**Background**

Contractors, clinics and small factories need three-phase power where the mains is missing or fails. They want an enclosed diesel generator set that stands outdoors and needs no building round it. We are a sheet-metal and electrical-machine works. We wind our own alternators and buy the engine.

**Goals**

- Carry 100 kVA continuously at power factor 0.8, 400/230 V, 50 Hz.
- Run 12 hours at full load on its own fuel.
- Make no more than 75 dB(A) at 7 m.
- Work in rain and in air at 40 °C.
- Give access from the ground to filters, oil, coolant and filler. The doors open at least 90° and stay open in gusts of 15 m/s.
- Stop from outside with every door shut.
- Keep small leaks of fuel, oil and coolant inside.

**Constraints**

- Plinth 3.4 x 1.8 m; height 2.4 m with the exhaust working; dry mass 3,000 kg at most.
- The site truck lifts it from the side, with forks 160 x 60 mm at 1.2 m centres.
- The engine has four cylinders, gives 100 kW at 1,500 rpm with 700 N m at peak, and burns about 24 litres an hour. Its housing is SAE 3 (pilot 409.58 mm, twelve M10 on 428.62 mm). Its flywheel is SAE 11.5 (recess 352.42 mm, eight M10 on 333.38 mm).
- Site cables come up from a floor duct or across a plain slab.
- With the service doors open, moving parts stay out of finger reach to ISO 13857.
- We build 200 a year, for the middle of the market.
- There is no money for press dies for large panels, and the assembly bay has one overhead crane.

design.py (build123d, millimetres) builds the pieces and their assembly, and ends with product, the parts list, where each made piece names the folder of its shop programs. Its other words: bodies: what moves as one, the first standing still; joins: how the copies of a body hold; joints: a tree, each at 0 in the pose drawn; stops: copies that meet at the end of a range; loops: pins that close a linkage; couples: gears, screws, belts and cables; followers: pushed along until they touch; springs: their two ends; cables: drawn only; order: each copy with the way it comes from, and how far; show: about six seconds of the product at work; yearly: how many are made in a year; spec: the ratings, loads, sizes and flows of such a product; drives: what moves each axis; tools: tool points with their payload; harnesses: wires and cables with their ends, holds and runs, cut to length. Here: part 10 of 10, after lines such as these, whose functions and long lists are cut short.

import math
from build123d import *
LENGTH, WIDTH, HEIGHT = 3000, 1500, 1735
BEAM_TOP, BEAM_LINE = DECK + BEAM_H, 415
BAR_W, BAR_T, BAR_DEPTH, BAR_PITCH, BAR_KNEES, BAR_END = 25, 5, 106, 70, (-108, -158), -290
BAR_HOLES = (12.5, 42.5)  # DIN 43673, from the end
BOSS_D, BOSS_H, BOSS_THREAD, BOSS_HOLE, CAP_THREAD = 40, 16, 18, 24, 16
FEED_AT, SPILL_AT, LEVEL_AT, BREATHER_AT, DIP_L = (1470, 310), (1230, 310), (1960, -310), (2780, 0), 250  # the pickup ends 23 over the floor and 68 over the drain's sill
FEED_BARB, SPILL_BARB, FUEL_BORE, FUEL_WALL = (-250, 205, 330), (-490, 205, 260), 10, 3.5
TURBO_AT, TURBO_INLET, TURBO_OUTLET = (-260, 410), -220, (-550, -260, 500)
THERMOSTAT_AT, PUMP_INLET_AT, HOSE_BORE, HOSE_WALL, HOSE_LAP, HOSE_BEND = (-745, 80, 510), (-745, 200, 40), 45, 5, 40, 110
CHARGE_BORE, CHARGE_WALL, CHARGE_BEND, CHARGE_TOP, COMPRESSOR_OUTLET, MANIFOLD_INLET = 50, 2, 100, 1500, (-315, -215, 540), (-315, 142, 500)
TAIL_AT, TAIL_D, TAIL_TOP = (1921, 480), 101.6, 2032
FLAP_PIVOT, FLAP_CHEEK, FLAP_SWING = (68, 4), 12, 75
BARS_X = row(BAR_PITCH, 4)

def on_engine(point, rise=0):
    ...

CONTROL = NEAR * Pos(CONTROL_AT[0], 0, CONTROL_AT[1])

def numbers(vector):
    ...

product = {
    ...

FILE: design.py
    "spec": {
        "size": [LENGTH, WIDTH, TAIL_TOP + FLAP_CHEEK],
        "grams": 2420000,
        # 25 kA is what the breaker can break, and 7500 W the alternator's loss; IP23 holds for the guards under the canopy, whose own vents are wider
        "volts": 400, "amps": 159, "hz": 50, "watts": 88000, "ka": 25, "watts_lost": 7500, "cooling": "forced air", "ip": "IP23",
        "loads": [{"joint": "crankshaft", "newton_metres": 700}, {"joint": "near wide door", "newtons": 160}, {"joint": "control door", "newtons": 100}, {"joint": "near handle", "newtons": 100}],
        "flows": [  # the diesel is drawn by suction, and the water is half glycol
            {"of": "exhaust", "bar": 0.1, "in": numbers(on_engine(TURBO_OUTLET, -10)), "out": [*TAIL_AT, TAIL_TOP - 10], "open": {"rain flap": FLAP_SWING}, "bore": 50},
            {"of": "diesel", "bar": 0.5, "in": [*FEED_AT, BEAM_TOP + BOSS_H - DIP_L + 10], "out": numbers(on_engine(FEED_BARB, 10)), "bore": 6},
            {"of": "water", "bar": 1, "in": numbers(on_engine(THERMOSTAT_AT, -10)), "out": numbers(on_engine(PUMP_INLET_AT, 10))},
            {"of": "air", "bar": 1.3, "in": numbers(on_engine(COMPRESSOR_OUTLET, -10)), "out": numbers(on_engine(MANIFOLD_INLET, -10))},
        ],
        "mates": [["Engine-1", "SAE housing 3"], ["Adaptor-1", "SAE adaptor 3"], ["Crankshaft-1", "SAE flywheel 11.5"], ["Coupling disc-3", "SAE disc 11.5"],
                  ["DIN rail-1", "DIN rail"], ["Miniature breaker-1", "DIN foot"], ["Stop surround-1", "22 mm hole"], ["Meter plate-1", "cutout 96"],
                  ["Outer output bar-1", "bar end 25", numbers((CONTROL * Pos(BARS_X[-1], BAR_DEPTH, BAR_END + BAR_HOLES[0])).position), [0, -1, 0]], ["Cabinet floor-1", "gland hole M25"],
                  ["Gland plate-1", "gland hole M32"], ["Battery-1", "battery post +"]],
    },
}
